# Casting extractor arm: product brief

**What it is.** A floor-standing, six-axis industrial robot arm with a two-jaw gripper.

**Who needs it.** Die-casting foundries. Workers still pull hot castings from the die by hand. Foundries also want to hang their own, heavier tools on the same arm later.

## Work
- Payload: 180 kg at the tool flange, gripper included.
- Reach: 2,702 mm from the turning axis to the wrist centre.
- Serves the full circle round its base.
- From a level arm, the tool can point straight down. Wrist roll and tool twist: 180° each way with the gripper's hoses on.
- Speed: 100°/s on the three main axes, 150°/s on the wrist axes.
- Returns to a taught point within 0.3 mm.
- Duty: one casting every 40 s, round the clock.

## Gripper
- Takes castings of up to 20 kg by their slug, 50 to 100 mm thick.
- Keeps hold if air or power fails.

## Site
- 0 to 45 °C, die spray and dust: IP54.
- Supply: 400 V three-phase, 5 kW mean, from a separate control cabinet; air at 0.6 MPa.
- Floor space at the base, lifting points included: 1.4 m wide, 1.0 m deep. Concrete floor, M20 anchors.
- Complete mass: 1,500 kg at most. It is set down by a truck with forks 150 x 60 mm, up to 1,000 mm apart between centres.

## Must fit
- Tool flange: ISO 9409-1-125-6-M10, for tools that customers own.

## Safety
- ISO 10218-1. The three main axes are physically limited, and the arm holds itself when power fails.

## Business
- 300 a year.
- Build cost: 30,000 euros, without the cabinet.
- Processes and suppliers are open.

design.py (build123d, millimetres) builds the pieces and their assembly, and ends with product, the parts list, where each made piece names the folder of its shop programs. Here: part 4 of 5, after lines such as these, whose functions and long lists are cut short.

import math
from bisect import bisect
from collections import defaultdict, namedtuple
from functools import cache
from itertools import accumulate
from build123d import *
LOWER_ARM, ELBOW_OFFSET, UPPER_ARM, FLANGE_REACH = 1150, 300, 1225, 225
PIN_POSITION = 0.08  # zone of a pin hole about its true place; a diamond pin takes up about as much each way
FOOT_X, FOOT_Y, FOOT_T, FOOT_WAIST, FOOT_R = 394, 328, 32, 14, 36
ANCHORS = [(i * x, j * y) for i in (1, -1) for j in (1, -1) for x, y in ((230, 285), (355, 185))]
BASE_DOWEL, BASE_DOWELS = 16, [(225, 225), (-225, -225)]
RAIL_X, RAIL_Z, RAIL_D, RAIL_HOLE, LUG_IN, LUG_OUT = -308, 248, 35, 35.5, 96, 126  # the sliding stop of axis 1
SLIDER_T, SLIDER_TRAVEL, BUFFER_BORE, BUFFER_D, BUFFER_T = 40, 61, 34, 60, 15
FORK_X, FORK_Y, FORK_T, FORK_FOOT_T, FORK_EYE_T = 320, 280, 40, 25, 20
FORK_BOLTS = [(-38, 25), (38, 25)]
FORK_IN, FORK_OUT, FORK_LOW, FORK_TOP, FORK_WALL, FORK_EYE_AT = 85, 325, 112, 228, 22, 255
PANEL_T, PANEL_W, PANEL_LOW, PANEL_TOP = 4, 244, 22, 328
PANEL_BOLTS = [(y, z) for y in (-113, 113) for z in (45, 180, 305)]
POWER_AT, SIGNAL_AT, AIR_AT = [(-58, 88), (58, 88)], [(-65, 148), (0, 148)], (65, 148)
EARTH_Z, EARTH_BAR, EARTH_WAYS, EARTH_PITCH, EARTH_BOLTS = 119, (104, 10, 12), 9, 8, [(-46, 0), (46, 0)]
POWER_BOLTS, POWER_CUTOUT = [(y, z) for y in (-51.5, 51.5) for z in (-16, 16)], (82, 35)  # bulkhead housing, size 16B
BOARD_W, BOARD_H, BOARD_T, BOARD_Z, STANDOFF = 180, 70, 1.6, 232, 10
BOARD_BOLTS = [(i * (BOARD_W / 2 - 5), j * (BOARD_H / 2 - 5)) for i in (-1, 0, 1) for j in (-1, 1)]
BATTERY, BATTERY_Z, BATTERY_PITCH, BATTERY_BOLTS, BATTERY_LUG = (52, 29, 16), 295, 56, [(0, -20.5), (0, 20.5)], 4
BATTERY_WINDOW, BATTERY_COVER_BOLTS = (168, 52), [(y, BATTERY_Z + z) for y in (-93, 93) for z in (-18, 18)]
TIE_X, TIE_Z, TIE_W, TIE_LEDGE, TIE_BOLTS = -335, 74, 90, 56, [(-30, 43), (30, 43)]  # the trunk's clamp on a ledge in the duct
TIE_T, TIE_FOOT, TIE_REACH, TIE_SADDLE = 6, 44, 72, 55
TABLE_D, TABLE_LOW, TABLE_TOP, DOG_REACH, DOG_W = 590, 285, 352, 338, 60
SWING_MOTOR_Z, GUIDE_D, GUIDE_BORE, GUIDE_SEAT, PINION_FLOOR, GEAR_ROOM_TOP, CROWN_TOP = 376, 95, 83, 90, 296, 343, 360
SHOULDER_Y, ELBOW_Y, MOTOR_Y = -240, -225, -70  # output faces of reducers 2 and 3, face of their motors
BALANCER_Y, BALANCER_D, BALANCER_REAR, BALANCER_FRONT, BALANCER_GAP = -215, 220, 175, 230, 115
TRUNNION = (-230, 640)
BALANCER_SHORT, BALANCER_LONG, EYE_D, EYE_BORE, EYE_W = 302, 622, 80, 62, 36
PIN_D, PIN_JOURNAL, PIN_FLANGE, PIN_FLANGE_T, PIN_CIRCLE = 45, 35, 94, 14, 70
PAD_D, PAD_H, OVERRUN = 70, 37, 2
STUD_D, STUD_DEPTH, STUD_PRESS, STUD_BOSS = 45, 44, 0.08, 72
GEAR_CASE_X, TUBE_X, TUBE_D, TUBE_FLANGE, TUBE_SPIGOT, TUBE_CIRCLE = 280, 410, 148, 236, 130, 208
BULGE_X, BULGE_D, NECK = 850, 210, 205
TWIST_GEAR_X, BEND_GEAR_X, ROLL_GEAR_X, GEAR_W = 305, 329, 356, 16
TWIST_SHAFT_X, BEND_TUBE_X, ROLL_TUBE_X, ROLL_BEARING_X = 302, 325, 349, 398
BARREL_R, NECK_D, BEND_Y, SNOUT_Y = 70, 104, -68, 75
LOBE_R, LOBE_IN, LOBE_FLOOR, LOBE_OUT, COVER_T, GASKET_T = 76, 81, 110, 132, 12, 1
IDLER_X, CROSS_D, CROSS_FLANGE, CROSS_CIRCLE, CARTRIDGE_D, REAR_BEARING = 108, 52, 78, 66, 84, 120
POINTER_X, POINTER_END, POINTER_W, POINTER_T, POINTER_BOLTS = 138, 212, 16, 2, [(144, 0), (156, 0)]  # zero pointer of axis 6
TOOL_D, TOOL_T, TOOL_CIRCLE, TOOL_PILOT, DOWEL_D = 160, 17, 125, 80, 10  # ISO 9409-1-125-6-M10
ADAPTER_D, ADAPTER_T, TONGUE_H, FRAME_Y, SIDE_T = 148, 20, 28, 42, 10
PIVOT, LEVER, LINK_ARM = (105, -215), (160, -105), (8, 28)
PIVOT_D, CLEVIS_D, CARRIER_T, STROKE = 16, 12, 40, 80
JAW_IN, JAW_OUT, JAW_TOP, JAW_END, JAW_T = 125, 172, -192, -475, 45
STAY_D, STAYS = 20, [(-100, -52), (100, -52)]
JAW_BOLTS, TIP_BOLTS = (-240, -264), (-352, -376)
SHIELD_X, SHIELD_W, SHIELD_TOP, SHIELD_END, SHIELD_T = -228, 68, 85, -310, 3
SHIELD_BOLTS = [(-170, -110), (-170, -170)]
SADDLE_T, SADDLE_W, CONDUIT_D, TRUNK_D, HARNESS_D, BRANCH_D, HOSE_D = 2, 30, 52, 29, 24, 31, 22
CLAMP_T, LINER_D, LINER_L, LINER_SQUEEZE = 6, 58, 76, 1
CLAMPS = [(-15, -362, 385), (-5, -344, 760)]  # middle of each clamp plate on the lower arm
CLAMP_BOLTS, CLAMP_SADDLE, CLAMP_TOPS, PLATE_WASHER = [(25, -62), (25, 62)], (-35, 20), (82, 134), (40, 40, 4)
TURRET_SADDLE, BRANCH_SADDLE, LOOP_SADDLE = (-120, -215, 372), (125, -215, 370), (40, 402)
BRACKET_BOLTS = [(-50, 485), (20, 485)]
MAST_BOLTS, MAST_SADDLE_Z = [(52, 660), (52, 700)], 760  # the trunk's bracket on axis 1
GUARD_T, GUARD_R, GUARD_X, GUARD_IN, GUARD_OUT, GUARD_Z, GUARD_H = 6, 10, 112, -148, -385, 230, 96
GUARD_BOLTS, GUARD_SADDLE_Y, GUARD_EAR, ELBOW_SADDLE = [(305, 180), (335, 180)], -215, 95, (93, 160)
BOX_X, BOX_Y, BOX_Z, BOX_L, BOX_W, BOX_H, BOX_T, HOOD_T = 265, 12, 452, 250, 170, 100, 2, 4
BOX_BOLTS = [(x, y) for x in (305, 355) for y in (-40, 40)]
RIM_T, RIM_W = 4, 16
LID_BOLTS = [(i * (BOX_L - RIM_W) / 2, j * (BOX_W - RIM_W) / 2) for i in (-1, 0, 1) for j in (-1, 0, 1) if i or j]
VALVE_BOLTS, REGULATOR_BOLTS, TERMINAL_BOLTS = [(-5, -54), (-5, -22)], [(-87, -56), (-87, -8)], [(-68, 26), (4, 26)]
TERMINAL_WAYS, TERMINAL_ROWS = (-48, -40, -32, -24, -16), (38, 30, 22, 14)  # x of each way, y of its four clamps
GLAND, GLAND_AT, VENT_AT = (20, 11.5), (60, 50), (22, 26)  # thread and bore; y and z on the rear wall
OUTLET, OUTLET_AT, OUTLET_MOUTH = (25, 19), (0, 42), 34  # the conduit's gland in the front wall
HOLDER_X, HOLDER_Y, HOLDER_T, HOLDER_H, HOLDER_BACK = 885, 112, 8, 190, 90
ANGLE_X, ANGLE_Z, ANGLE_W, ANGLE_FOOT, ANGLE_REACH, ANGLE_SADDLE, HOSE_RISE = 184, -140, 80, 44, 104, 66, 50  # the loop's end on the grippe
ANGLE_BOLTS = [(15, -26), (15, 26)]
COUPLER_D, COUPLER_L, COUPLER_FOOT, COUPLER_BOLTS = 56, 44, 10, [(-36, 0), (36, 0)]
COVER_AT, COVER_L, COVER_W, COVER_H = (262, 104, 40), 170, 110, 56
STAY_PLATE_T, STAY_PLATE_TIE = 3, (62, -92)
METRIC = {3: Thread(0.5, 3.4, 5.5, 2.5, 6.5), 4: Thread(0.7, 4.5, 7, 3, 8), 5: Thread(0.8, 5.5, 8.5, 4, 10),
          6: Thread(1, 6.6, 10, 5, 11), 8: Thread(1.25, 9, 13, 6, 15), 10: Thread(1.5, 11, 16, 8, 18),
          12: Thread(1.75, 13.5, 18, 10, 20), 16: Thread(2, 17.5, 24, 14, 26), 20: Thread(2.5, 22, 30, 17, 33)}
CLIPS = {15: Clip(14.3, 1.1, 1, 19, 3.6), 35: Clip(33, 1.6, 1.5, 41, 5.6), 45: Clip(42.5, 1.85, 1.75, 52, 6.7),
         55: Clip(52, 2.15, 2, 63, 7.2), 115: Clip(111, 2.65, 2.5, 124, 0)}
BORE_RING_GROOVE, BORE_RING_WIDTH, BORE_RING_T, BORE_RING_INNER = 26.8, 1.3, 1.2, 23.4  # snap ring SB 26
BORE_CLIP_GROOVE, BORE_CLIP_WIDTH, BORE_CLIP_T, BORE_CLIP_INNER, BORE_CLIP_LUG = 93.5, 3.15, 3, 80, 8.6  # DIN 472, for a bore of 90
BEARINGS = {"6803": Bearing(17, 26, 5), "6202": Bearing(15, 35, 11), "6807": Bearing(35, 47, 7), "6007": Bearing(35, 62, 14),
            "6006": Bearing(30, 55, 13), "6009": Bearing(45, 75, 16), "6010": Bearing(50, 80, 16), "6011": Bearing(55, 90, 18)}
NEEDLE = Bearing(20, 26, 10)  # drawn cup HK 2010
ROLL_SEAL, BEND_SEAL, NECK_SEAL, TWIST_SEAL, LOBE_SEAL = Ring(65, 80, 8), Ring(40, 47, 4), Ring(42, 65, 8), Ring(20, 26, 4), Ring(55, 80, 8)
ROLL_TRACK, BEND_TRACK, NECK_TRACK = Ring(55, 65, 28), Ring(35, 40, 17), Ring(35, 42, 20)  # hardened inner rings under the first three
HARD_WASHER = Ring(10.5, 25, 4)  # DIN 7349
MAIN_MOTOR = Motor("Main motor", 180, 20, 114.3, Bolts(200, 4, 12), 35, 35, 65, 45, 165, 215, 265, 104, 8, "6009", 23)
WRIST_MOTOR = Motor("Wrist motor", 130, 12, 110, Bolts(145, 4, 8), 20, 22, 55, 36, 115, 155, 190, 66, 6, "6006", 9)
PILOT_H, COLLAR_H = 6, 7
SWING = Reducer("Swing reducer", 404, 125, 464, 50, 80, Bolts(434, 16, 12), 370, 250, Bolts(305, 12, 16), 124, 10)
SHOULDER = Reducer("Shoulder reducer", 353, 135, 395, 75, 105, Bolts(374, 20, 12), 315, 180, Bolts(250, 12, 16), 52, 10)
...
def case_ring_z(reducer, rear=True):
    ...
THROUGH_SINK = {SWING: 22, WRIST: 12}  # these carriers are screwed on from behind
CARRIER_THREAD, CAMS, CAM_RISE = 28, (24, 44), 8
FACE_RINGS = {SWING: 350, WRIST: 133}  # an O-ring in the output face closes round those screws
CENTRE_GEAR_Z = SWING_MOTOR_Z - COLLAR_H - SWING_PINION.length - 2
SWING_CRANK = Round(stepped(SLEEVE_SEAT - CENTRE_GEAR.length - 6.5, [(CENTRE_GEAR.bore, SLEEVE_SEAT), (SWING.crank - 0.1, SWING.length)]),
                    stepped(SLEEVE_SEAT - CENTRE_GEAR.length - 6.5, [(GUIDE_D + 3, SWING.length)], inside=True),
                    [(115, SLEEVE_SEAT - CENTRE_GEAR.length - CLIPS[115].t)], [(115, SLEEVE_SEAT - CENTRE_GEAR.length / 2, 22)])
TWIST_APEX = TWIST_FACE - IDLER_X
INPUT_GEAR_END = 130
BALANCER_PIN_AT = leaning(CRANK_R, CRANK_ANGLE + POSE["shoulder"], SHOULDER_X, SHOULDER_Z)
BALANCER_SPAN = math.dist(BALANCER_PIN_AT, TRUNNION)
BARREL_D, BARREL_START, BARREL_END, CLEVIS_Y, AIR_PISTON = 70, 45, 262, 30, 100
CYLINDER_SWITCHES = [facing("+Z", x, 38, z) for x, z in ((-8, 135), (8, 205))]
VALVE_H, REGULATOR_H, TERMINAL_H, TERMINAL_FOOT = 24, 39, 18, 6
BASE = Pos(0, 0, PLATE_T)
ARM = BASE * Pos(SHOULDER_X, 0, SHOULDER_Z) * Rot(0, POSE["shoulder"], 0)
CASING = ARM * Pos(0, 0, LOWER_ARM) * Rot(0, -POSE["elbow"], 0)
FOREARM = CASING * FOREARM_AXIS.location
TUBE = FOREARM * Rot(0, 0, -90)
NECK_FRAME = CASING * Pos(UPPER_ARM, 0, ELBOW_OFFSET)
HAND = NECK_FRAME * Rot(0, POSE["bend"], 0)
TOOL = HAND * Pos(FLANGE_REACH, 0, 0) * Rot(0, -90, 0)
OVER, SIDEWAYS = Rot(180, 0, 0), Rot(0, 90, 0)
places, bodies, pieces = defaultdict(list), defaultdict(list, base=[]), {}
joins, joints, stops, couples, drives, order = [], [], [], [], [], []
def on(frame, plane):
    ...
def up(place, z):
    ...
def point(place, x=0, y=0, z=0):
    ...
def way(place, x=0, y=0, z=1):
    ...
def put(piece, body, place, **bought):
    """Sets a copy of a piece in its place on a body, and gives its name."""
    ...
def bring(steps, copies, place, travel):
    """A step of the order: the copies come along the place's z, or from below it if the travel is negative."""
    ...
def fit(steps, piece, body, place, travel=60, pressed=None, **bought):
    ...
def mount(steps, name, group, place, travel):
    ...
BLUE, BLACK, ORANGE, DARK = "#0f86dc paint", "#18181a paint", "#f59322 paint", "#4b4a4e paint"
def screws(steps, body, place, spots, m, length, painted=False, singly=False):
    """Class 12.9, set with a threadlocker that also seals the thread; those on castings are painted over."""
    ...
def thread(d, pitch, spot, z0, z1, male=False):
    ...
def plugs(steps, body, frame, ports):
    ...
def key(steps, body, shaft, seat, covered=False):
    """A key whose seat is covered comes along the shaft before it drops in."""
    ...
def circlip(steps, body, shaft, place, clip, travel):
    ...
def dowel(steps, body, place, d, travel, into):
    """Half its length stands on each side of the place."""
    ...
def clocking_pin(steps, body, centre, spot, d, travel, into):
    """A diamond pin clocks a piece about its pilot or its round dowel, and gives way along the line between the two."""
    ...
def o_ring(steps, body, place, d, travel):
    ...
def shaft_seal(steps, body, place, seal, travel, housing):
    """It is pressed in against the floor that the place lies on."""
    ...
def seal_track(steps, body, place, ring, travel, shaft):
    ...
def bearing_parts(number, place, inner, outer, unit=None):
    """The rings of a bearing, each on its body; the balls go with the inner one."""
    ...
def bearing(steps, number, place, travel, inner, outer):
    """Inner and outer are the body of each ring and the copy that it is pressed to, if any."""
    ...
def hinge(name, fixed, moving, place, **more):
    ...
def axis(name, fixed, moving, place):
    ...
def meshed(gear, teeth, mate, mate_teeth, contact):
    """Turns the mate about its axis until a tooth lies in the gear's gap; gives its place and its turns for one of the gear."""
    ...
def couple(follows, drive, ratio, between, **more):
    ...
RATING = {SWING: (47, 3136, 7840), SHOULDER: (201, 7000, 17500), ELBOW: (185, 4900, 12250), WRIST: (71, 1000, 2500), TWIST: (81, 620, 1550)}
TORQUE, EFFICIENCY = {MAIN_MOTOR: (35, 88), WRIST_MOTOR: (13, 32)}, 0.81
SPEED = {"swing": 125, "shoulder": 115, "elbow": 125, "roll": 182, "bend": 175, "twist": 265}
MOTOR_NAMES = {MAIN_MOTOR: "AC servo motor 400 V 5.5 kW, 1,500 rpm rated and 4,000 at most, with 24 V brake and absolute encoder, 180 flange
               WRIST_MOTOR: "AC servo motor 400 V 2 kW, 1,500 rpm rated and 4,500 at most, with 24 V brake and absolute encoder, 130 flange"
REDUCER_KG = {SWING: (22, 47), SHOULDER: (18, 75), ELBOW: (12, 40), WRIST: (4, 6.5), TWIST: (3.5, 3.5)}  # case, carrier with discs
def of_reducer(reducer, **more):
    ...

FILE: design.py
def reducer_unit(reducer, case_body, case_place, carrier_body, carrier_place, crank=None, rear=True):
    """A reducer as it is sold, with its O-rings and pins: the steps, and the names of its carrier and case."""
    name, steps, m, (case_kg, carrier_kg) = reducer.name, [], reducer.carrier_bolts.m, REDUCER_KG[reducer]
    tapped_holes = [thread(m, METRIC[m].pitch, spot, 0, CARRIER_THREAD) for spot in carrier_spots(reducer) if reducer not in THROUGH_SINK]
    parts = [put(f"{name} carrier", carrier_body, carrier_place, **of_reducer(reducer, grams=1000 * carrier_kg, finish="steel", threads=tapped_holes)),
             put(f"{name} case", case_body, case_place, **of_reducer(reducer, grams=1000 * case_kg, finish=BLUE)),
             put(f"{name} lip seal", case_body, case_place, **of_reducer(reducer, material="rubber NBR", finish="black rubber")),
             *(put(f"{name} main bearing", case_body, up(case_place, z), **of_reducer(reducer)) for z in race(reducer)[2])]
    bring(steps, parts + [crank] * bool(crank), case_place, 1)
    o_ring(steps, case_body, up(case_place, case_ring_z(reducer, rear)), reducer.d, 60 if rear else -60)
    o_ring(steps, carrier_body, up(carrier_place, -PILOT_H / 2), reducer.pilot, -60)
    if reducer in FACE_RINGS:
        o_ring(steps, carrier_body, up(carrier_place, CORD_DEPTH - CORD / 2), FACE_RINGS[reducer], -40)
    clocking_pin(steps, carrier_body, carrier_place, carrier_dowel(reducer), reducer.dowel, -30, parts[0])
    flange = up(case_place, reducer.back if rear else reducer.front)
    clocking_pin(steps, case_body, flange, case_dowel(reducer), reducer.dowel, 60 if rear else -60, parts[1])
    return steps, *parts[:2]


def case_screws(steps, reducer, body, place, length, z=None):
    screws(steps, body, up(place, reducer.front if z is None else z) * OVER, case_spots(reducer), reducer.case_bolts.m, length,
           painted=True, singly=reducer is WRIST)


def motor_drive(name, motor, body, face, reducer, pinion=None, wheel=None):
    """Builds a motor up with its pinion or input gear, mounts it, and lists its joint, couple and drive.
    The wheel is the copy, joint, place and sizes of the gear that the pinion meshes with."""
    place, steps, spins, first_stage = face * OVER, [], f"{name} rotor", 1
    shaft = place
    if pinion:
        wheel_copy, wheel_joint, wheel_place, gear = wheel
        shaft, ratio = meshed(wheel_place, gear.teeth, place, pinion.teeth, (place.position + wheel_place.position) / 2)
        first_stage = abs(ratio)
    unit = [put(f"{motor.name} {part}", owner, where, bought=MOTOR_NAMES[motor], material="steel", grams=round(1000 * motor.kg * share), **more)
            for part, owner, where, share, more in (
                ("stator", body, place, 0.54, {"finish": BLACK}),
                ("rotor", spins, shaft, 0.27, {"threads": [thread(motor.end_screw, METRIC[motor.end_screw].pitch, (0, 0), motor.reach, motor.reach - 20)]}),
                ("brake", body, place, 0.16, {"finish": BLACK}), ("encoder", body, place, 0.03, {"finish": BLACK}))]
    front, rear = (up(place, z) for z in motor_bearings(motor))
    races = [part for seat in (front, rear) for part in bearing_parts(motor.bearing, seat, spins, body, MOTOR_NAMES[motor])]
    bring(steps, unit + races, place, 1)
    o_ring(steps, body, up(place, PILOT_H / 2), motor.pilot, 80)
    key(steps, spins, shaft, motor_key(motor))
    hinge(spins, body, spins, front)
    if pinion:
        m, end = motor.end_screw, COLLAR_H + pinion.length
        copy = fit(steps, f"{name.capitalize()} pinion", spins, up(shaft, COLLAR_H), 80)
        fit(steps, f"End washer M{m}", spins, up(shaft, end), 20, bought=f"large washer M{m} x {END_WASHERS[m][1]}", material="steel")
        screws(steps, spins, up(shaft, end + END_WASHERS[m][2]), [(0, 0)], m, 5 * ((end - motor.reach + 20) // 5))
        couple(spins, wheel_joint, ratio, [copy, wheel_copy])
    else:
        copy = fit(steps, f"{reducer.name} input gear", spins, shaft, 80, **of_reducer(reducer))
        screws(steps, spins, up(shaft, INPUT_GEAR_END), [(0, 0)], motor.end_screw, 80)
        couple(spins, name, -RATING[reducer][0], [copy, f"{reducer.name} carrier-1"], unit=True)
    mount(order, f"{name} motor", steps, face, 200)
    screws(order, body, up(face, motor.plate), circle_of(*motor.bolts[:2]), motor.bolts.m, motor.screw)
    ratio, *limits = RATING[reducer]
    rated, peak = (min(limit, round(t * first_stage * ratio * EFFICIENCY)) for t, limit in zip(TORQUE[motor], limits))
    drives.append({"joint": name, "by": unit[:2], "rated": rated, "peak": peak, "speed": SPEED[name], "brake": True,
                   **({"with": COUPLED[name]} if name in COUPLED else {})})
    motors[name] = (motor, place, unit)


END_WASHERS = {6: (6.4, 30, 3), 8: (8.4, 45, 3)}
# The wrist is a differential. Each turn of roll carries the bend and twist gears round once, and each turn of bend the twist gear once more;
# the controller adds these turns to motors 5 and 6. Each couple is the ratio with the other axes at rest.
COUPLED = {"bend": "roll", "twist": "bend"}
motors, saddles = {}, {}


def saddle(name, body, face, spot, d, across=0, steps=order):
    """Closes a saddle over the harness, and notes it as a hold."""
    middle = face * Pos(*spot) * Rot(0, 0, across)
    piece = {LINER_D: "Arm saddle", CONDUIT_D: "Conduit saddle", TRUNK_D: "Trunk saddle", HARNESS_D: "Harness saddle", BRANCH_D: "Branch saddle",
             HOSE_D: "Hose saddle"}[d]
    liners = []
    if d == LINER_D:
        liners.append(put("Conduit liner", body, on(middle, facing("+Y", 0, -LINER_L / 2, d / 2)), material="rubber NBR", finish="black rubber",
                          bought=f"slit rubber sleeve {CONDUIT_D} x {LINER_D + LINER_SQUEEZE} x {LINER_L}"))
        bring(steps, liners, middle, 20)
    copy = fit(steps, piece, body, middle * Pos(-saddle_half(d), 0), d + 5 if liners else 20)
    screws(steps, body, up(middle, SADDLE_T), saddle_spots(d), 6, 8)
    joins.extend([liner, copy, "clamp"] for liner in liners)
    saddles[name] = ([*liners, copy][0], up(middle, d / 2))


def swing_stop(steps):
    """The slider and its two buffers are set between the lugs, and the rail is pushed through all of them."""
    place = on(BASE, facing("-Y", RAIL_X, 0, RAIL_Z))
    parts = [put("Stop slider", "stop slider", up(place, -SLIDER_T / 2)),
             *(put("Stop buffer", "base", up(side, SLIDER_TRAVEL + SLIDER_T / 2), bought=f"urethane buffer ring {BUFFER_BORE} x {BUFFER_D} x {BUFFER_T}",
                   material="TPU", finish="black rubber") for side in (place * OVER, place))]
    bring(steps, parts, BASE, 160)
    rail = fit(steps, "Stop rail", "base", place, 280)
    joins.extend([buffer, rail, "press"] for buffer in parts[1:])  # each is 1 mm tight on the rail
    for clip, travel in zip(STOP_RAIL.clips, (-20, 20)):
        circlip(steps, "base", rail, place, clip, travel)
    joints.append({"name": "swing stop", "type": "slide", "on": "base", "moves": "stop slider", "at": point(place), "axis": way(place),
                   "range": [-SLIDER_TRAVEL, SLIDER_TRAVEL]})
    stops.extend({"joint": "swing stop", "at": end, "between": [parts[0], buffer]} for end, buffer in zip(joints[-1]["range"], parts[1:]))


def build_swing():
    out = on(BASE, facing("-Z", z=TABLE_LOW))
    steps, table = [], []
    fit(steps, "Base", "base", BASE)
    plugs(steps, "base", BASE, [DRAIN_PORT])
    swing_stop(steps)
    crank = put("Swing reducer input sleeve", "centre gear", out, **of_reducer(SWING))
    unit, carrier, _ = reducer_unit(SWING, "base", out, "turret", out, crank)
    key(unit, "centre gear", out, SWING_CRANK.keys[0])
    wheel = fit(unit, "Centre gear", "centre gear", up(BASE, CENTRE_GEAR_Z))
    circlip(unit, "centre gear", crank, out, SWING_CRANK.clips[0], -20)
    mount(steps, "swing reducer", unit, BASE, 100)
    case_screws(steps, SWING, "base", out, 50)
    turret = fit(table, "Turret", "turret", BASE)
    guide = fit(table, "Guide tube", "turret", BASE, -120, pressed=turret)
    fit(table, "Harness boot", "turret", up(BASE, GUIDE_TOP), 30, pressed=guide, bought=f"slit rubber cable boot {GUIDE_BORE} x {BOOT_BORE}",
        material="rubber NBR", finish="black rubber")
    plugs(table, "turret", BASE, TURRET_PORTS)
    mount(steps, "turret", table, BASE, 240)
    screws(steps, "turret", up(out, SWING.length - THROUGH_SINK[SWING]), carrier_spots(SWING), 16, 130)
    bottom, under = [], up(BASE, GUIDE_LOW)
    fit(steps, "Swing gasket", "base", on(BASE, SWING_COVER_FACE), 160)
    cover = fit(bottom, "Swing cover", "base", under)
    fit(bottom, "Guide tube seal", "base", on(under, SEAL_SEAT.at), 20, pressed=cover,
        bought="rotary shaft seal {} x {} x {}".format(*GUIDE_SEAL), material="rubber FKM", finish="black rubber")
    mount(steps, "swing cover", bottom, BASE, -160)
    screws(steps, "base", under * OVER, SWING_COVER_BOLTS, 6, 25)
    plate = fit(order, "Floor plate", "base", Pos())
    dowel(order, "base", BASE * Pos(*BASE_DOWELS[0]), BASE_DOWEL, 40, plate)
    clocking_pin(order, "base", BASE, BASE_DOWELS[1], BASE_DOWEL, 40, plate)
    mount(order, "pedestal", steps, BASE, 60)
    screws(order, "base", up(BASE, FOOT_T), ANCHORS, 20, 55, painted=True)
    axis("swing", "base", "turret", up(BASE, TABLE_LOW))
    hinge("centre gear", "turret", "centre gear", up(BASE, TABLE_LOW))
    couple("centre gear", "swing", -RATING[SWING][0], [crank, carrier], unit=True)
    motor_drive("swing", MAIN_MOTOR, "turret", on(BASE, SWING_MOTOR_FACE), SWING, SWING_PINION,
                (wheel, "centre gear", up(BASE, CENTRE_GEAR_Z), CENTRE_GEAR))


def stop_pads(steps, body, casting, face, spots):
    """The controller ends the range; the pads stand just beyond it."""
    for place in (face * Pos(*spot) for spot in spots):
        stud = fit(steps, "Stop stud", body, place, pressed=casting)
        fit(steps, "Stop pad", body, place, bought=f"urethane buffer sleeve {STUD_D} x {PAD_D} x {PAD_H}", material="TPU", finish=BLUE)
        circlip(steps, body, stud, place, STOP_STUD.clips[0], 20)


def hub_screws(hub, length):
    reducer, _, floor, sink = hub
    screws(order, "lower arm", up(on(ARM, floor), -sink), flipped(carrier_spots(reducer)), 16, length, painted=True)


def build_shoulder():
    case = on(BASE, SHOULDER_AXIS.offset(SHOULDER_Y))
    unit, *_ = reducer_unit(SHOULDER, "turret", case, "lower arm", on(ARM, ARM_HUBS[0][1]))
    mount(order, "shoulder reducer", unit, case, -300)
    case_screws(order, SHOULDER, "turret", case, 50)
    stop_pads(order, "turret", "Turret-1", on(BASE, facing("-Y", y=SHOULDER_SEAT)), SHOULDER_PADS)
    bring(order, [put("Lower arm", "lower arm", ARM)], case, -300)
    hub_screws(ARM_HUBS[0], 50)
    plugs(order, "lower arm", ARM, ARM_PORTS)
    fit(order, "Arm hatch", "lower arm", on(ARM, ARM_HATCH))
    screws(order, "lower arm", up(on(ARM, ARM_HATCH), HATCH_T), HATCH_BOLTS, 5, 10, painted=True)
    axis("shoulder", "turret", "lower arm", case)
    motor_drive("shoulder", MAIN_MOTOR, "turret", on(BASE, SHOULDER_MOTOR_FACE), SHOULDER)


BALANCER_TILT = math.degrees(math.atan2(BALANCER_PIN_AT[0] - TRUNNION[0], BALANCER_PIN_AT[1] - TRUNNION[1]))
BALANCER = BASE * Pos(TRUNNION[0], BALANCER_Y, TRUNNION[1]) * Rot(0, BALANCER_TILT, 0)
BALANCER_EYE = up(BALANCER, BALANCER_SPAN)


def build_balancer():
    steps, unit = [], {"bought": f"nitrogen gas spring balancer, 12.2 MPa, pulls 25 kN, stroke {BALANCER_LONG - BALANCER_SHORT}", "material": "steel"}
    cylinder = put("Balancer cylinder", "balancer", BALANCER, **unit, finish=BLUE, grams=42000)
    rod = put("Balancer rod", "balancer rod", BALANCER_EYE, **unit, finish="chrome", grams=5500)
    bring(steps, [cylinder, rod], BALANCER, 1)
    seats = [(cylinder, "balancer", "turret", up(on(BALANCER, facing(side)), BALANCER_GAP - 3 - EYE_W)) for side in ("+Y", "-Y")]
    for copy, body, pin_body, place in [*seats, (rod, "balancer rod", "lower arm", on(BALANCER_EYE, facing("+Y", y=-EYE_W / 2)))]:
        rings = [put(f"Balancer bearing {ring} ring", owner, place, material="steel",
                     bought=f"sealed full-complement roller bearing NNF 5007-2LS with grease holes, {PIN_JOURNAL} x {EYE_BORE} x {EYE_W}")
                 for ring, owner in (("outer", body), ("inner", pin_body))]
        bring(steps, rings, place, 60)
        joins.append([rings[0], copy, "press"])
    order.append({"group": "balancer", "steps": steps})
    order.append({"put": ["@balancer"], "from": way(BALANCER, z=-1), "travel": 480})
    for body, face in (*(("turret", on(BASE, f)) for f in TRUNNION_FACES), ("lower arm", on(ARM, EAR_FACE))):
        pin = fit(order, "Balancer pin", body, face, 100)
        screws(order, body, up(face, PIN_FLANGE_T - 8), circle_of(PIN_CIRCLE, 4), 8, 20, painted=True)
        plugs(order, body, face, [PIN_PORT])
    circlip(order, "lower arm", pin, on(ARM, EAR_FACE), BALANCER_PIN.clips[0], -10)
    hinge("balancer swing", "turret", "balancer", on(BALANCER, facing("+Y")), range=[-40, 20])
    joints.append({"name": "balancer stroke", "type": "slide", "on": "balancer", "moves": "balancer rod", "at": point(BALANCER),
                   "axis": way(BALANCER), "range": [round(s - BALANCER_SPAN, 2) for s in (BALANCER_SHORT, BALANCER_LONG)]})
    stops.extend({"joint": "balancer stroke", "at": end, "between": [rod, cylinder]} for end in joints[-1]["range"])


def build_elbow():
    steps, case = [], on(CASING, facing("+Y", y=ELBOW_Y))
    fit(steps, "Elbow casing", "upper arm", CASING)
    unit, *_ = reducer_unit(ELBOW, "upper arm", case, "lower arm", on(ARM, ARM_HUBS[1][1]))
    mount(steps, "elbow reducer", unit, case, -100)
    case_screws(steps, ELBOW, "upper arm", case, 50)
    stop_pads(steps, "upper arm", "Elbow casing-1", on(CASING, ELBOW_FACE), ELBOW_PADS)
    plugs(steps, "upper arm", CASING, CASING_PORTS)
    mount(order, "elbow", steps, case, 120)
    hub_screws(ARM_HUBS[1], 50)
    axis("elbow", "lower arm", "upper arm", case * OVER)
    motor_drive("elbow", MAIN_MOTOR, "upper arm", on(CASING, ELBOW_MOTOR_FACE), ELBOW)


def mitre(steps, gear, body, shaft, apex, keyed=False):
    """Keys a mitre gear on its shaft and locks it; the apex looks along the shaft toward the gear. A keyed shaft brings its key and shoulder."""
    large = gear is LARGE_MITRE
    if not (large or keyed):
        fit(steps, "Shim ring", body, up(apex, gear.back), -40, bought="spacer ring 15 x 19 x 2", material="steel")
    if not keyed:
        key(steps, body, apex, LARGE_KEY if large else SMALL_KEY)
    copy = fit(steps, "Large mitre gear" if large else "Small mitre gear", body, apex, -50, material="steel",
               bought=f"hardened mitre bevel gear, module {gear.module}, {gear.teeth} teeth, bore {gear.bore}")
    circlip(steps, body, shaft, apex, (gear.bore, gear.front - CLIPS[gear.bore].t), -30)
    return copy


def mitre_mate(apex, gear, mate):
    contact = Vector(point(apex, z=20)) + Vector(way(mate)) * 20
    return meshed(apex, gear.teeth, mate, gear.teeth, contact)


WRIST_APEX = up(FOREARM, UPPER_ARM) * OVER

def build_forearm():
    """Gives the mitre gears at the wrist end of the bend tube and the twist shaft."""
    shafts, steps, roll, out = [], [], [], up(WRIST_APEX, NECK)
    tube = fit(shafts, "Bend tube", "bend tube", FOREARM)
    seal_track(shafts, "bend tube", up(FOREARM, BEND_SHOULDER), BEND_TRACK, -60, tube)
    seal_track(shafts, "bend tube", up(FOREARM, NECK_TRACK_X), NECK_TRACK, 130, tube)
    bearing(shafts, "6007", up(WRIST_APEX, REAR_BEARING), -120, ("bend tube", tube), ("wrist base", None))
    cartridge = fit(shafts, "Bend cartridge", "wrist base", WRIST_APEX, -180)
    bearing(shafts, "6007", up(WRIST_APEX, LARGE_MITRE.back), -60, ("bend tube", tube), ("wrist base", None))
    bend_mitre = mitre(shafts, LARGE_MITRE, "bend tube", tube, WRIST_APEX)
    shaft_seal(shafts, "wrist base", up(WRIST_APEX, NECK_SEAL_FLOOR), NECK_SEAL, 770, cartridge)
    inner = []
    shaft = fit(inner, "Twist shaft", "twist shaft", FOREARM)
    stubs = [fit(inner, piece, "twist shaft", FOREARM, travel) for piece, travel in (("Gear stub", -40), ("Mitre stub", 40))]
    joins.extend([stub, shaft, "weld"] for stub in stubs)  # TIG, all round
    key(inner, "twist shaft", WRIST_APEX, SMALL_KEY)
    mount(shafts, "twist shaft", inner, FOREARM, 920)
    shaft_seal(shafts, "bend tube", up(FOREARM, TWIST_SEAL_X), TWIST_SEAL, 120, tube)
    for seat in (up(FOREARM, x) for x in NEEDLES_X):
        needles = [put(f"Needle bearing {part}", "bend tube", seat, bought="drawn cup needle roller bearing HK 2010, {} x {} x {}".format(*NEEDLE),
                       material="steel") for part in ("cup", "needles")]
        bring(shafts, needles, seat, 120)
        joins.append([needles[0], tube, "press"])
    twist_mitre = mitre(shafts, SMALL_MITRE, "twist shaft", stubs[1], WRIST_APEX, keyed=True)
    bearing(shafts, "6803", up(FOREARM, TWIST_BEARING_X), -50, ("twist shaft", stubs[0]), ("bend tube", None))
    ring = fit(shafts, "Bore ring", "bend tube", up(FOREARM, TWIST_BEARING_X - BORE_RING_T), -40, bought="snap ring SB 26 for a bore",
               material="spring steel", flexible=True)
    joins.append([ring, tube, "snap"])
    fit(shafts, "Twist spacer", "twist shaft", up(FOREARM, TWIST_BEARING_X - TWIST_SPACER), -50, bought=f"spacer ring 15 x 19 x {TWIST_SPACER}", material="steel")

    fit(steps, "Wrist base", "wrist base", NECK_FRAME, pressed=cartridge)
    mount(steps, "nested shafts", shafts, WRIST_APEX, 220)
    crank = put("Wrist reducer crank", "roll tube", out, **of_reducer(WRIST))
    unit, carrier, _ = reducer_unit(WRIST, "upper arm", out, "wrist base", out, crank)
    mount(steps, "roll reducer", unit, out, 750)
    screws(steps, "wrist base", up(out, WRIST.length - THROUGH_SINK[WRIST]), carrier_spots(WRIST), 10, 75)
    outer = fit(roll, "Roll tube", "roll tube", FOREARM)
    seal_track(roll, "roll tube", up(FOREARM, ROLL_TRACK_X), ROLL_TRACK, 100, outer)
    key(roll, "roll tube", FOREARM, ROLL_TUBE.keys[1])
    mount(steps, "roll tube", roll, out, 720)
    housing = []
    arm = fit(housing, "Upper arm", "upper arm", TUBE)
    o_ring(housing, "upper arm", up(FOREARM, TUBE_RING_X), TUBE_SPIGOT, -30)
    shaft_seal(housing, "upper arm", up(FOREARM, ROLL_SEAL_FLOORS[1]), ROLL_SEAL, 60, arm)
    plugs(housing, "upper arm", TUBE, TUBE_PORTS)
    clocking_pin(housing, "upper arm", up(FOREARM, TUBE_X), TUBE_DOWEL, DOWEL_D, -30, arm)
    mount(steps, "upper arm", housing, out, 690)
    case_screws(steps, WRIST, "upper arm", out, 55)
    seal_track(steps, "roll tube", up(FOREARM, ROLL_SHOULDER), ROLL_TRACK, -150, outer)
    shaft_seal(steps, "upper arm", up(FOREARM, ROLL_SEAL_FLOORS[0]) * OVER, ROLL_SEAL, 140, arm)
    shaft_seal(steps, "roll tube", up(FOREARM, BEND_SEAL_FLOOR) * OVER, BEND_SEAL, 80, outer)
    bearing(steps, "6011", up(FOREARM, ROLL_BEARING_X), -130, ("roll tube", outer), ("upper arm", arm))
    clip = fit(steps, "Bore circlip", "upper arm", up(FOREARM, ROLL_BEARING_X - BORE_CLIP_T), -110, bought=f"circlip DIN 472 {BEARINGS['6011'].outer}",
               material="spring steel", flexible=True)
    joins.append([clip, arm, "snap"])
    bearing(steps, "6807", up(FOREARM, ROLL_TUBE_X), -70, ("bend tube", tube), ("roll tube", None))
    fit(steps, "Bend spacer", "bend tube", up(FOREARM, ROLL_TUBE_X - SHIM_T), -70, bought="spacer ring 35 x 40 x 2", material="steel")
    for piece, body, copy, shape, z in (("Roll gear", "roll tube", outer, ROLL_TUBE, ROLL_GEAR_X), ("Bend gear", "bend tube", tube, BEND_TUBE, BEND_GEAR_X),
                                        ("Twist gear", "twist shaft", stubs[0], GEAR_STUB, TWIST_GEAR_X)):
        key(steps, body, FOREARM, shape.keys[0], covered=shape is ROLL_TUBE)
        fit(steps, piece, body, up(FOREARM, z), -110)
        circlip(steps, body, copy, FOREARM, shape.clips[0], -70)
    mount(order, "forearm", steps, FOREARM, 140)
    # The washers spread each screw's 40 kN to 100 MPa on the aluminium
    flange = up(FOREARM, TUBE_X + TUBE_FLANGE_T)
    for spot in TUBE_BOLTS:
        fit(order, "Hardened washer", "upper arm", flange * Pos(*spot), 20, material="steel", finish=BLUE,
            bought="heavy washer DIN 7349 300 HV, {} x {} x {}".format(*HARD_WASHER))
    screws(order, "upper arm", up(flange, HARD_WASHER.w), TUBE_BOLTS, 10, 40, painted=True, singly=True)

    axis("roll", "upper arm", "wrist base", out * OVER)
    hinge("roll tube", "upper arm", "roll tube", up(FOREARM, ROLL_BEARING_X))
    hinge("bend tube", "wrist base", "bend tube", up(FOREARM, UPPER_ARM - REAR_BEARING))
    hinge("twist shaft", "wrist base", "twist shaft", up(FOREARM, TWIST_BEARING_X))
    couple("roll tube", "roll", -RATING[WRIST][0], [crank, carrier], unit=True)
    for name, reducer, joint, gear in (("roll", WRIST, "roll tube", ROLL_GEAR), ("bend", WRIST, "bend tube", BEND_GEAR), ("twist", TWIST, "twist shaft", TWIST_GEAR)):
        motor_drive(name, WRIST_MOTOR, "upper arm", on(CASING, WRIST_MOTOR_FACES[name]), reducer, PINIONS[name],
                    (f"{name.capitalize()} gear-1", joint, FOREARM, gear))
    return bend_mitre, twist_mitre


def cross_drive(name, body, face, shaft):
    """A cartridge with its shaft and mitre gear, put in from the left; gives the cartridge, the shaft and the gear."""
    steps = []
    cartridge = fit(steps, "Cross cartridge", body, face)
    o_ring(steps, body, up(face, CROSS_CARTRIDGE.rings[0][1]), CROSS_D, -40)
    copy = fit(steps, "Cross shaft", name, shaft, 110)
    for z, travel in ((MITRE_SEAT, -50), (LOBE_FLOOR - CROSS_W, 50)):
        bearing(steps, "6202", up(face, z), travel, (name, copy), (body, None))
    gear = mitre(steps, SMALL_MITRE, name, copy, shaft)
    key(steps, name, shaft, CROSS_SHAFT.keys[1])
    mount(order, name, steps, face, 130)
    screws(order, body, up(face, SNOUT_Y + 4), CROSS_BOLTS, 5, 12)
    hinge(name, body, name, up(face, SNOUT_Y))
    return cartridge, copy, gear


def build_wrist(bend_mitre, twist_mitre):
    bring(order, [put("Wrist body", "wrist body", HAND)], HAND * SIDEWAYS, 240)
    # Right side: the bend reducer, its stub shaft and the round cover
    apex, ratio = mitre_mate(WRIST_APEX, LARGE_MITRE, on(NECK_FRAME, facing("-Y")))
    case, out = on(HAND, facing("-Y", y=BEND_Y)), on(NECK_FRAME, facing("-Y", y=BEND_Y))
    crank = put("Wrist reducer crank", "bend crank", up(apex, -BEND_Y))
    unit, carrier, _ = reducer_unit(WRIST, "wrist body", case, "wrist base", out, crank, rear=False)
    stub_steps = []
    stub = fit(stub_steps, "Bend stub", "bend crank", apex)
    key(stub_steps, "bend crank", apex, BEND_STUB.keys[1])
    gear = mitre(stub_steps, LARGE_MITRE, "bend crank", stub, apex)
    mount(unit, "bend stub", stub_steps, apex, -100)
    circlip(unit, "bend crank", stub, apex, BEND_STUB.clips[1], 20)
    mount(order, "bend reducer", unit, case, 100)
    screws(order, "wrist base", up(out, WRIST.length - THROUGH_SINK[WRIST]), carrier_spots(WRIST), 10, 75)
    screws(order, "wrist body", up(case, WRIST.back), case_spots(WRIST), 10, 40)
    # Both gaskets are drawn as cut; their screws squeeze them by a fifth
    fit(order, "Disc gasket", "wrist body", on(HAND, DISC_FACE), 80)
    disc = up(on(HAND, DISC_FACE), GASKET_T)
    fit(order, "Wrist cover", "wrist body", disc, 80)
    screws(order, "wrist body", up(disc, DISC_RIM - 7), DISC_BOLTS, 6, 50, painted=True)
    plugs(order, "wrist body", disc, [DISC_PORT])
    axis("bend", "wrist base", "wrist body", on(NECK_FRAME, facing("+Y")))
    hinge("bend crank", "wrist body", "bend crank", up(apex, CRANK_START))
    couple("bend crank", "bend", -RATING[WRIST][0], [crank, carrier], unit=True)
    couple("bend tube", "bend", ratio * (RATING[WRIST][0] + 1), [bend_mitre, gear])  # here the case turns, which adds one turn

    # Left side: the twist drive crosses the bend axis, and goes on by two transfer gears
    faces = on(NECK_FRAME, facing("+Y")), on(HAND, facing("+Y", IDLER_X))
    cross, first = mitre_mate(WRIST_APEX, SMALL_MITRE, faces[0])
    idler, second = meshed(cross, TRANSFER_GEAR.teeth, faces[1], TRANSFER_GEAR.teeth, point(HAND, IDLER_X / 2))
    last, third = mitre_mate(idler, SMALL_MITRE, on(HAND, facing("+X", IDLER_X)))
    cartridge, cross_shaft, cross_mitre = cross_drive("cross shaft", "wrist base", faces[0], cross)
    _, idler_shaft, idler_mitre = cross_drive("idler shaft", "wrist body", faces[1], idler)
    shaft_seal(order, "wrist body", up(faces[0], LOBE_SEAL_Y), LOBE_SEAL, 60, "Wrist body-1")
    # The two main bearings of reducer 5 take the joint's tilting moment; this one only steadies the far cheek
    bearing(order, "6010", up(faces[0], LOBE_BEARING_Y), 60, ("wrist base", cartridge), ("wrist body", None))
    wheels = []
    for body, shaft, place in (("cross shaft", cross_shaft, cross), ("idler shaft", idler_shaft, idler)):
        wheels.append(fit(order, "Transfer gear", body, up(place, LOBE_FLOOR)))
        circlip(order, body, shaft, place, CROSS_SHAFT.clips[1], 20)
    lobe = on(HAND, facing("+Y", y=LOBE_OUT))
    fit(order, "Cover gasket", "wrist body", lobe)
    fit(order, "Gear cover", "wrist body", up(lobe, GASKET_T))
    screws(order, "wrist body", up(lobe, GASKET_T + GEAR_COVER_RIM), LOBE_BOLTS, 5, 16, painted=True)
    plugs(order, "wrist body", up(lobe, GASKET_T), [GEAR_COVER_PORT])

    # Front: the twist reducer and the tool flange
    out, shaft = on(HAND, facing("-X", TWIST_FACE)), up(last, TWIST_APEX) * OVER
    crank = put("Twist reducer crank", "twist crank", shaft, **of_reducer(TWIST))
    unit, carrier, _ = reducer_unit(TWIST, "wrist body", out, "tool", out, crank)
    gear = mitre(unit, SMALL_MITRE, "twist crank", crank, last)
    mount(order, "twist reducer", unit, out, -90)
    case_screws(order, TWIST, "wrist body", out, 40, TWIST.front + 10)
    fit(order, "Tool flange", "tool", TOOL, -40)
    screws(order, "tool", up(TOOL, 9) * OVER, carrier_spots(TWIST), 8, 20)
    plugs(order, "wrist body", HAND, TWIST_PORTS)
    fit(order, "Zero pointer", "wrist body", on(HAND, DISC_FACE))
    screws(order, "wrist body", up(on(HAND, DISC_FACE), POINTER_T), POINTER_BOLTS, 4, 8)
    axis("twist", "wrist body", "tool", TOOL * OVER)
    hinge("twist crank", "wrist body", "twist crank", up(last, TWIST_APEX - 30))
    couple("twist crank", "twist", -RATING[TWIST][0], [crank, carrier], unit=True)
    couple("idler shaft", "twist crank", third, [idler_mitre, gear])
    couple("cross shaft", "idler shaft", second, wheels)
    couple("twist shaft", "cross shaft", -first, [twist_mitre, cross_mitre])


CYLINDER = TOOL * Pos(-LEVER[0], 0, LEVER[1]) * SIDEWAYS
FRONT = on(TOOL, facing("-Y"))


def build_gripper():
    """It is built on the bench, and goes on the adapter's tongue as a unit, with six screws."""
    clocking_pin(order, "tool", TOOL, TOOL_DOWEL[0], DOWEL_D, -30, "Tool flange-1")
    fit(order, "Gripper adapter", "tool", TOOL, -40)
    screws(order, "tool", up(TOOL, -10) * OVER, TOOL_BOLTS, 10, 25)
    bench, outside = [], FRAME_Y + SIDE_T
    fit(bench, "Side plate", "tool", up(FRONT, FRAME_Y))
    for spot in STAYS:
        fit(bench, "Frame stay", "tool", FRONT * Pos(*spot), -30)
    screws(bench, "tool", up(FRONT, outside), STAYS, 8, 25)
    linkage, pivots = [], [FRONT * Pos(side * PIVOT[0], PIVOT[1]) for side in (1, -1)]
    for body, pivot, turn in zip(("front jaw", "rear jaw"), pivots, (0, 180)):
        steps, frame = [], on(TOOL * Rot(0, 0, turn), facing("-Y"))
        carrier = fit(steps, "Jaw carrier", body, frame)
        for side in (pivot, pivot * OVER):
            fit(steps, "Jaw bush", body, side, pressed=carrier, bought="plain bearing bush ISO 4379 16 x 20 x 20", material="bronze", finish="bronze")
        bring(steps, [put("Long jaw", body, frame)], frame * SIDEWAYS, 80)
        screws(steps, body, on(frame, facing("+X", JAW_OUT - 14)), [(y, 0) for y in JAW_BOLTS], 10, 45)
        bring(steps, [put("Jaw tip", body, frame)], frame * SIDEWAYS, -60)
        screws(steps, body, on(frame, facing("-X", JAW_IN - 8)), [(y, 0) for y in TIP_BOLTS], 8, 20)
        mount(linkage, body, steps, FRONT, -90)
        fit(bench, "Pivot pin", "tool", pivot, 120)
        fit(bench, "Pivot spacer", "tool", up(pivot, CARRIER_T / 2 + 0.2), -110)
        hinge(body, "tool", body, pivot if turn else pivot * OVER, range=[-1, 26])
    link = up(FRONT, -CARRIER_T / 2)
    fit(linkage, "Cross link", "cross link", up(link, -1 - LINK_T), -40)
    for body, end in zip(("rear jaw", "front jaw"), LINK_ENDS):
        fit(linkage, "Shoulder screw", body, link * Pos(*end) * OVER, 40, bought="shoulder screw ISO 7379 10 x 10, M8", material="steel",
            threads=[thread(8, METRIC[8].pitch, (0, 0), 0, -SHOULDER_THREAD, True)])
    hinge("cross link", "rear jaw", "cross link", up(link, -5) * Pos(*LINK_ENDS[0]), range=[-30, 30])
    unit = {"bought": f"double-acting air cylinder 63 x {STROKE} with clevises, pilot-operated check valve, tee and two reed switches", "material": "aluminium"}
    parts = [put("Air cylinder barrel", "air cylinder", CYLINDER, **unit, finish="copper", grams=1500),
             put("Air cylinder rod", "air rod", CYLINDER, **unit, finish="steel", grams=700),
             put("Lock valve", "air cylinder", CYLINDER, **unit, finish="black plastic", grams=40),
             *(put("Jaw switch", "air cylinder", on(CYLINDER, at), **unit, finish="black plastic", grams=10) for at in CYLINDER_SWITCHES)]
    bring(linkage, parts, TOOL, 60)
    for body, side in (("air rod", 1), ("air cylinder", -1)):
        eye = FRONT * Pos(side * LEVER[0], LEVER[1])
        fit(linkage, "Clevis pin", body, eye, 80, bought="clevis pin 12 x 64 with groove", material="steel")
        clip = put("E-clip", body, up(eye, -CLEVIS_Y - 1.22) * Rot(0, 0, 90 + 90 * side), bought="DIN6799 9")
        bring(linkage, [clip], eye * SIDEWAYS, side * 40)
    mount(bench, "jaw linkage", linkage, FRONT, -100)
    for pivot in pivots:
        fit(bench, "Pivot spacer", "tool", up(pivot, -FRAME_Y), -50)
    fit(bench, "Side plate", "tool", up(FRONT, -outside), -60)
    screws(bench, "tool", up(FRONT, -outside) * OVER, flipped(STAYS), 8, 25)
    for pivot in pivots:
        end = up(pivot, PIVOT_END) * OVER
        fit(bench, "Pivot washer", "tool", end, 20, bought="washer ISO 7093 M8", material="steel")
        screws(bench, "tool", up(end, 2), [(0, 0)], 8, 16)
    fit(bench, "Heat shield", "tool", on(TOOL, facing("+X", SHIELD_X)), -60)
    screws(bench, "tool", up(FRONT, outside + SHIELD_T), SHIELD_BOLTS, 6, 12)
    screws(bench, "tool", up(FRONT * OVER, outside + SHIELD_T), flipped(SHIELD_BOLTS), 6, 12)
    mount(order, "gripper", bench, TOOL, -120)
    screws(order, "tool", up(FRONT, outside), SIDE_BOLTS, 10, 25)
    screws(order, "tool", up(FRONT, -outside) * OVER, flipped(SIDE_BOLTS), 10, 25)
    hinge("air cylinder", "rear jaw", "air cylinder", FRONT * Pos(-LEVER[0], LEVER[1]), range=[-30, 30])
    joints.append({"name": "grip", "type": "slide", "on": "air cylinder", "moves": "air rod", "at": point(CYLINDER, z=BARREL_END),
                   "axis": way(CYLINDER), "range": [0, STROKE]})
    stops.extend({"joint": "grip", "at": end, "between": parts[1::-1]} for end in (0, STROKE))
    drives.append({"joint": "grip", "by": parts[:2], "rated": 1500, "peak": 1500, "speed": 200})  # 63 bore on 0.5 MPa


BOX = CASING * Pos(BOX_X, BOX_Y, BOX_Z + HOOD_T)
GLANDS = [on(BOX, facing(side, x, *at)) for side, x, at in (("-X", -BOX_L / 2, GLAND_AT), ("+X", BOX_L / 2, OUTLET_AT), ("-X", -BOX_L / 2, VENT_AT))]
HOLDER = on(TUBE, HOLDER_FACE)
COUPLER = on(HOLDER, HOLDER_SHELF)
CASING_COVER = up(on(CASING, COVER_FACE), GASKET_T + COVER_H)
PANEL = on(BASE, PANEL_FACE)
PANEL_INSIDE = PANEL * Rot(0, 180, 0)
EARTH, BASE_EARTH = PANEL_INSIDE * Pos(0, EARTH_Z), on(BASE, EARTH_FACE)
BATTERIES = [PANEL_INSIDE * Pos(k * BATTERY_PITCH, BATTERY_Z, -PANEL_T) for k in (-1, 0, 1)]


def bulkhead(steps, piece, body, face, wall, d, name, material="brass", finish="nickel"):
    fit(steps, piece, body, face, 30, bought=name, material=material, finish=finish, threads=[thread(d, 1.5, (0, 0), 0, -12, True)])
    fit(steps, f"Lock nut M{d}", body, up(face, -wall) * OVER, 20, bought=f"lock nut M{d} x 1.5", material="brass", finish="nickel",
        threads=[thread(d, 1.5, (0, 0), 0, 5)])


def build_box():
    """The junction box is TIG-welded tight, in a jig."""
    steps = []
    tray = fit(steps, "Junction box", "upper arm", BOX)
    sides = [fit(steps, "Box side", "upper arm", on(BOX * Rot(0, 0, turn), facing("-Y", y=BOX_T - BOX_W / 2))) for turn in (0, 180)]
    rim = fit(steps, "Box rim", "upper arm", up(BOX, BOX_H - RIM_T))
    joins.extend([a, b, "weld"] for a, b in [(rim, tray), *((side, other) for side in sides for other in (tray, rim))])
    mount(order, "junction box", steps, BOX, 60)
    screws(order, "upper arm", up(CASING, BOX_Z + HOOD_T + BOX_T), BOX_BOLTS, 8, 20)
    bulkhead(order, "Cable gland", "upper arm", GLANDS[0], BOX_T, GLAND[0], "cable gland M20 with a two-hole insert", "PA6", "black plastic")
    bulkhead(order, "Conduit gland", "upper arm", GLANDS[1], BOX_T, OUTLET[0], "straight conduit gland M25, size 23", "PA6", "black plastic")
    bulkhead(order, "Exhaust vent", "upper arm", GLANDS[2], BOX_T, GLAND[0], "sintered exhaust vent M20, IP54")


def trunk_clamp():
    """The saddle is closed on the trunk outside the base. The bar goes in with it, and is screwed on through the panel's opening."""
    steps, ledge = [], up(on(BASE, TIE_FACE), TIE_T)
    bar = ledge * Rot(0, 180, 0) * Pos(0, TIE_Z - TIE_FOOT) * Rot(0, 0, 90)
    fit(steps, "Tie bar", "base", bar)
    saddle("tie", "base", on(bar, facing("+X", TIE_FOOT)), (0, TIE_SADDLE), TRUNK_D, steps=steps)
    mount(order, "trunk clamp", steps, ledge, 190)
    screws(order, "base", ledge, TIE_BOLTS, 8, 20)


def build_dress():
    """Brackets, guard and junction box, then the saddles that hold the harness."""
    bracket, guard = on(BASE, facing("-Y", y=OUTER_CHEEK)), on(CASING, facing("-Y", y=GUARD_IN))
    fit(order, "Loop bracket", "turret", bracket)
    screws(order, "turret", up(bracket, CLAMP_T), BRACKET_BOLTS, 8, 20)
    mast, wall = on(BASE, facing("-X", MAST_X)), on(BASE, facing("+Y", y=MOTOR_Y))
    bring(order, [put("Trunk bracket", "turret", mast)], wall, 20)
    screws(order, "turret", up(wall, CLAMP_T), flipped(MAST_BOLTS), 8, 16)
    plates = [on(ARM, facing("-Y", *clamp)) for clamp in CLAMPS]
    for piece, plate in zip(("Clamp plate", "Upper clamp plate"), plates):
        fit(order, piece, "lower arm", plate)
    washer = plates[0] * Pos(*CLAMP_BOLTS[1], CLAMP_T)
    fit(order, "Plate washer", "lower arm", washer, bought="square plate washer M8, {} x {} x {}".format(*PLATE_WASHER), material="steel", finish="zinc steel")
    screws(order, "lower arm", up(washer, PLATE_WASHER[2]), [(0, 0)], 8, 20)
    for plate, spots in zip(plates, (CLAMP_BOLTS[:1], CLAMP_BOLTS)):
        screws(order, "lower arm", up(plate, CLAMP_T), spots, 8, 16)
    bring(order, [put("Elbow guard", "upper arm", on(CASING, facing("+X", GUARD_X)))], guard, 60)
    screws(order, "upper arm", up(guard, GUARD_T), GUARD_BOLTS, 8, 16)
    fit(order, "Casing gasket", "upper arm", on(CASING, COVER_FACE))
    for spot in COVER_BOLTS:
        fit(order, "Spacer sleeve", "upper arm", CASING_COVER * Pos(*spot, -COVER_H), bought=f"spacer sleeve 6.4 x 12 x {COVER_H - BOX_T}", material="steel")
    fit(order, "Casing cover", "upper arm", CASING_COVER * OVER, -60)
    fit(order, "Cable stay", "upper arm", CASING_COVER)
    screws(order, "upper arm", up(CASING_COVER, STAY_PLATE_T), COVER_BOLTS, 6, 70, painted=True)
    fit(order, "Box bracket", "upper arm", up(CASING, BOX_Z), 120)
    build_box()
    holder = []
    fit(holder, "Hose holder", "upper arm", HOLDER)
    fit(holder, "Conduit coupler", "upper arm", COUPLER, bought="conduit holder with foot and bell mouth, size 23 to 17", material="PA6", finish="black plastic")
    screws(holder, "upper arm", up(COUPLER, COUPLER_FOOT), COUPLER_BOLTS, 6, 16)
    mount(order, "hose holder", holder, HOLDER, 60)
    screws(order, "upper arm", up(HOLDER, HOLDER_T), HOLDER_BOLTS, 8, 20)
    fit(order, "Gripper valve", "upper arm", up(BOX, BOX_T), 130, bought="5/2 solenoid valve 24 V 2 W, G1/8", material="aluminium", grams=220)
    screws(order, "upper arm", up(BOX, BOX_T + VALVE_H), VALVE_BOLTS, 4, 30)
    fit(order, "Air regulator", "upper arm", up(BOX, BOX_T), 130, bought="air pressure regulator 0.5 MPa, G1/8", material="aluminium", grams=180)
    screws(order, "upper arm", up(BOX, BOX_T + REGULATOR_H), REGULATOR_BOLTS, 4, 45)
    fit(order, "Terminal block", "upper arm", up(BOX, BOX_T), 130, bought="push-in distribution terminal block, 5 ways of 4 bridged clamps",
        material="PA6", finish="grey plastic")
    screws(order, "upper arm", up(BOX, BOX_T + TERMINAL_FOOT), TERMINAL_BOLTS, 4, 12)
    trunk_clamp()
    saddle("mast", "turret", up(mast, CLAMP_T), (0, -MAST_SADDLE_Z), TRUNK_D)
    saddle("table", "turret", up(BASE, TURRET_SADDLE[2]), TURRET_SADDLE[:2], TRUNK_D)
    saddle("branch", "turret", up(BASE, BRANCH_SADDLE[2]), BRANCH_SADDLE[:2], BRANCH_D, 90)
    saddle("loop", "turret", up(bracket, CLAMP_T), LOOP_SADDLE, CONDUIT_D, 90)
    for name, plate in zip(("arm low", "arm high"), plates):
        saddle(name, "lower arm", up(plate, CLAMP_T), CLAMP_SADDLE, LINER_D)
    saddle("elbow", "upper arm", on(CASING, facing("+Y", y=GUARD_OUT + GUARD_T)), flipped([ELBOW_SADDLE])[0], CONDUIT_D)
    saddle("guard", "upper arm", on(CASING, facing("-X", GUARD_X)), (GUARD_SADDLE_Y, -GUARD_Z), HARNESS_D, 90)
    angle = FRONT * Pos(ANGLE_X, ANGLE_Z, -FRAME_Y - SIDE_T) * Rot(0, 180, 0)
    fit(order, "Hose bracket", "tool", angle)
    screws(order, "tool", up(angle, CLAMP_T), ANGLE_BOLTS, 6, 16)
    saddle("gripper", "tool", on(angle, facing("+X", ANGLE_FOOT)), (0, ANGLE_SADDLE), HOSE_D, -HOSE_RISE)
    fit(order, "Lid gasket", "upper arm", up(BOX, BOX_H))
    fit(order, "Box lid", "upper arm", up(BOX, BOX_H + GASKET_T))
    screws(order, "upper arm", up(BOX, BOX_H + GASKET_T + BOX_T), LID_BOLTS, 4, 8)

def build_panel():
    """Panel and battery cover are bedded on liquid gasket."""
    steps, outside = [], up(PANEL, PANEL_T)
    panel = fit(steps, "Connector panel", "base", PANEL)
    for x, y in BOARD_BOLTS:
        fit(steps, "Standoff", "base", PANEL_INSIDE * Pos(x, BOARD_Z + y, -PANEL_T), -20, pressed=panel, bought=f"STANDOFF M3x{STANDOFF}")
    for spot in POWER_AT:
        fit(steps, "Power socket", "base", outside * Pos(*spot), bought="heavy-duty bulkhead socket, size 16B, 18 poles and earth, 500 V 40 A", material="aluminium",
            finish="grey paint", grams=260)
        screws(steps, "base", outside * Pos(*spot, 4), POWER_BOLTS, 4, 8)
    for spot in SIGNAL_AT:
        bulkhead(steps, "Signal socket", "base", outside * Pos(*spot), PANEL_T, 25, "M23 panel socket, 17 poles")
    bulkhead(steps, "Air inlet", "base", outside * Pos(*AIR_AT), PANEL_T, 20, "push-in bulkhead union M20 x 1.5 for air hose")
    board = PANEL_INSIDE * Pos(0, BOARD_Z, STANDOFF - PANEL_T)
    fit(steps, "Encoder board", "base", board)
    screws(steps, "base", up(board, BOARD_T), BOARD_BOLTS, 3, 6)
    fit(steps, "Earth bar", "base", EARTH, bought=f"earth terminal bar, {EARTH_WAYS} ways of 6 mm2", material="brass")  # the panel is bare under it
    screws(steps, "base", up(EARTH, EARTH_BAR[2]), EARTH_BOLTS, 4, 16)
    screws(order, "base", up(BASE_EARTH, 1), [(0, 0)], 6, 12)  # on the ring terminal that earths the base
    mount(order, "connector panel", steps, PANEL, 60)
    screws(order, "base", outside, PANEL_BOLTS, 6, 12)
    packs = []
    fit(packs, "Battery cover", "base", outside)
    for place in BATTERIES:
        fit(packs, "Battery pack", "base", place, material="plastic", finish="purple plastic", grams=45,
            bought="primary lithium battery pack 3.6 V, not rechargeable, with lugs, fuse and leads")
        screws(packs, "base", up(place, BATTERY_LUG), BATTERY_BOLTS, 4, 8)
    mount(order, "battery cover", packs, PANEL, 40)
    screws(order, "base", up(outside, PANEL_T), BATTERY_COVER_BOLTS, 4, 8)


def build_forklift_brackets():
    for k, fork in enumerate(FORKS):
        steps, foot = [], BASE * fork
        upright = on(foot, facing("-X", turn=180))
        parts = [put("Fork foot", "base", foot), put("Fork frame", "base", up(upright, -FORK_T / 2)),
                 put("Fork eye", "base", upright * Pos(FORK_EYE_AT, FORK_TOP, -FORK_EYE_T / 2))]
        for part in parts:
            bring(steps, [part], foot, 40)
        joins.extend([a, b, "weld"] for a, b in zip(parts, parts[1:]))  # MAG fillet welds
        mount(order, f"forklift bracket {k + 1}", steps, foot, 30)
        screws(order, "base", up(foot, FORK_FOOT_T), FORK_BOLTS, 16, 50)


def build_robot():
    build_swing()
    build_shoulder()
    build_balancer()
    build_elbow()
    build_wrist(*build_forearm())
    build_gripper()
    build_dress()
    build_panel()
    build_forklift_brackets()


IRON, CAST_AL, GEAR_STEEL = "ductile iron", "aluminium A356", "alloy steel 42CrMo4"
STEEL, STRONG_STEEL, SHEET = "mild steel S235", "structural steel S355", "steel DC01"
MADE = {name: (material, finish) for material, finish, names in (
    (IRON, BLUE, "Base, Turret, Lower arm, Elbow casing, Wrist base, Wrist body"),
    (CAST_AL, BLUE, "Upper arm, Wrist cover, Gear cover"),
    (GEAR_STEEL, "steel", "Centre gear, Swing pinion, Roll gear, Roll pinion, Bend gear, Bend pinion, Twist gear, Twist pinion, Transfer gear"),
    ("case-hardening steel 16MnCr5", "steel", "Mitre stub"),
    (STRONG_STEEL, "steel", "Twist shaft"),
    ("alloy steel 42CrMo4", "steel", "Roll tube, Bend tube, Gear stub, Cross shaft, Bend stub"),
    ("alloy steel 42CrMo4", BLUE, "Balancer pin"),
    ("steel C45", "steel", "Bend cartridge, Cross cartridge"),
    ("steel C45", "blackened steel", "Tool flange, Pivot pin, Pivot spacer, Frame stay"),
    (STRONG_STEEL, "blackened steel", "Jaw carrier, Guide tube"),
    (STRONG_STEEL, BLUE, "Stop slider"),
    ("steel C45", DARK, "Long jaw"),
    ("alloy steel 42CrMo4", "blackened steel", "Jaw tip, Stop stud, Stop rail"),
    ("aluminium 6061-T6", "#222224 anodised", "Gripper adapter"),
    (STEEL, ORANGE, "Fork frame, Fork foot, Fork eye"),
    (STEEL, "#c9c6c4 paint", "Floor plate"),
    (STEEL, "#343335 paint", "Side plate"),
    (STRONG_STEEL, "#343335 paint", "Elbow guard"),
    (STRONG_STEEL, BLACK, "Hose holder"),
    (STEEL, DARK, "Heat shield"),
    (STEEL, "blackened steel", "Cross link, Swing cover"),
    (STEEL, BLACK, "Clamp plate, Upper clamp plate, Loop bracket, Trunk bracket, Cable stay, Hose bracket"),
    (STEEL, BLUE, "Connector panel, Battery cover, Box bracket"),
    (SHEET, BLUE, "Arm hatch, Casing cover"),
    (SHEET, BLACK, "Hose saddle"),
    (SHEET, "zinc steel", "Conduit saddle, Arm saddle, Trunk saddle, Harness saddle, Branch saddle, Zero pointer"),
    (STEEL, "zinc steel", "Tie bar"),
    (SHEET, "#e6e4e6 paint", "Junction box, Box side, Box lid"),
    (STEEL, "#e6e4e6 paint", "Box rim"),
    ("rubber NBR", "black rubber", "Cover gasket, Disc gasket, Swing gasket, Lid gasket, Casing gasket"),
    ("FR4", "green", "Encoder board")) for name in names.split(", ")}


PINNED = {"Floor plate": floor_plate_sheet().holes, "Base": BASE_CUTS, "Turret": TURRET_CUTS, "Lower arm": LOWER_ARM_CUTS,
          "Elbow casing": ELBOW_CASING_CUTS, "Upper arm": UPPER_ARM_CUTS, "Wrist base": WRIST_BASE_CUTS, "Wrist body": WRIST_BODY_CUTS,
          "Tool flange": TOOL_FLANGE_CUTS, "Gripper adapter": ADAPTER_CUTS}


def pin_tolerances(cuts):
    """Each pin hole is reamed on the mill, or through a bushed jig that registers on its pilot."""
    return {"features": [{"at": point(f.at.location, *spot, -f.depth / 2), "d": f.d, "size": "H7", "position": PIN_POSITION}
                         for f in cuts if isinstance(f, Holes) and f.ream for spot in f.spots]}


def copies(piece, shape):
    return [place * shape for place in places[piece]]


# ---------------------------------------------------------------- Wiring
# The controller's cabinet is left out; its cables plug into the connector panel.
# 400 V three-phase from six servo drives: power socket 1 feeds motors 1 to 3 (6 mm2, 23 A each), socket 2 motors 4 to 6 (2.5 mm2, 11 A each).
# The motor lines are loose fine-stranded PTFE wires in a sleeve, which bear the twist of axis 1.
# 24 V brake outputs, 1.2 A and 0.8 A: two more wires to each motor. The cabinet's two-channel stop circuit cuts drives and brake outputs.
# 24 V 0.3 A through signal socket 1: the encoder board makes 5 V 0.72 A of it, adds 3.6 V from the batteries, and passes each data pair
# to its encoder by a screened cable. The screens meet on the board, and are earthed by its standoffs and by the cabinet's own screen.
# 24 V user lines through signal socket 2: one output for the gripper valve (0.1 A), two inputs for the jaw switches, by way of the junction box.
# The cabinet fuses every line; the board has a 1 A fuse of its own. The earth bar joins both sockets' earth contacts, each motor's frame and the base.
# Air, 0.5 MPa: inlet, regulator, 5/2 valve, both ends of the cylinder. The valve at rest shuts the jaws, and the lock valve keeps them shut without air.
MOTOR_CORES = [("U", "brown"), ("V", "black"), ("W", "grey"), ("BRAKE+", "red"), ("BRAKE-", "white")]
MOTOR_LINES = {MAIN_MOTOR: ("M40", 6, 23, 1.2), WRIST_MOTOR: ("M23", 2.5, 11, 0.8)}  # plug, mm2, amps of a phase and of the brake
USER_NETS = {"USER24V": "brown", "USER0V": "blue", "RELEASE": "white", "OPEN": "black", "SHUT": "grey"}  # one to each way of the terminal block
ARM_CONDUIT = "white conduit 40"
HOSE = {"kind": "PU hose 6x4", "d": 6}


def end(copy, by, mouth, **more):
    return {"on": copy, "by": by, "at": point(mouth), "out": way(mouth), **more}


def behind_panel(spot, depth):
    return PANEL * Pos(*spot, PANEL_T - depth) * OVER


def held(*names):
    return {name: {"by": saddles[name][0], "at": point(saddles[name][1]), "along": way(saddles[name][1], 0, 1, 0)} for name in names}


def breakout(frame, at, along):
    return {"at": point(frame, *at), "along": way(frame, *along)}


def run(start, length, stop, frame=None, *spots, cover=None):
    via = [start, length, *(point(frame, *spot) for spot in spots), stop]
    return {"via": via, "cover": cover} if cover else via


def terminals(row, nets):
    """Each cable has a row of clamps to itself, and each of its cores goes to the way of its net."""
    ways = dict(zip(USER_NETS, TERMINAL_WAYS))
    level = BOX * Pos(0, TERMINAL_ROWS[row], BOX_T + TERMINAL_H)
    return end("Terminal block-1", "spring", level * Pos(sum(ways[net] for net in nets) / len(nets), 0),
               pins={str(pin): point(level, ways[net]) for pin, net in enumerate(nets, 1)})


def air_port(copy, plane):
    return end(copy, "fitting", on(up(BOX, BOX_T), plane))
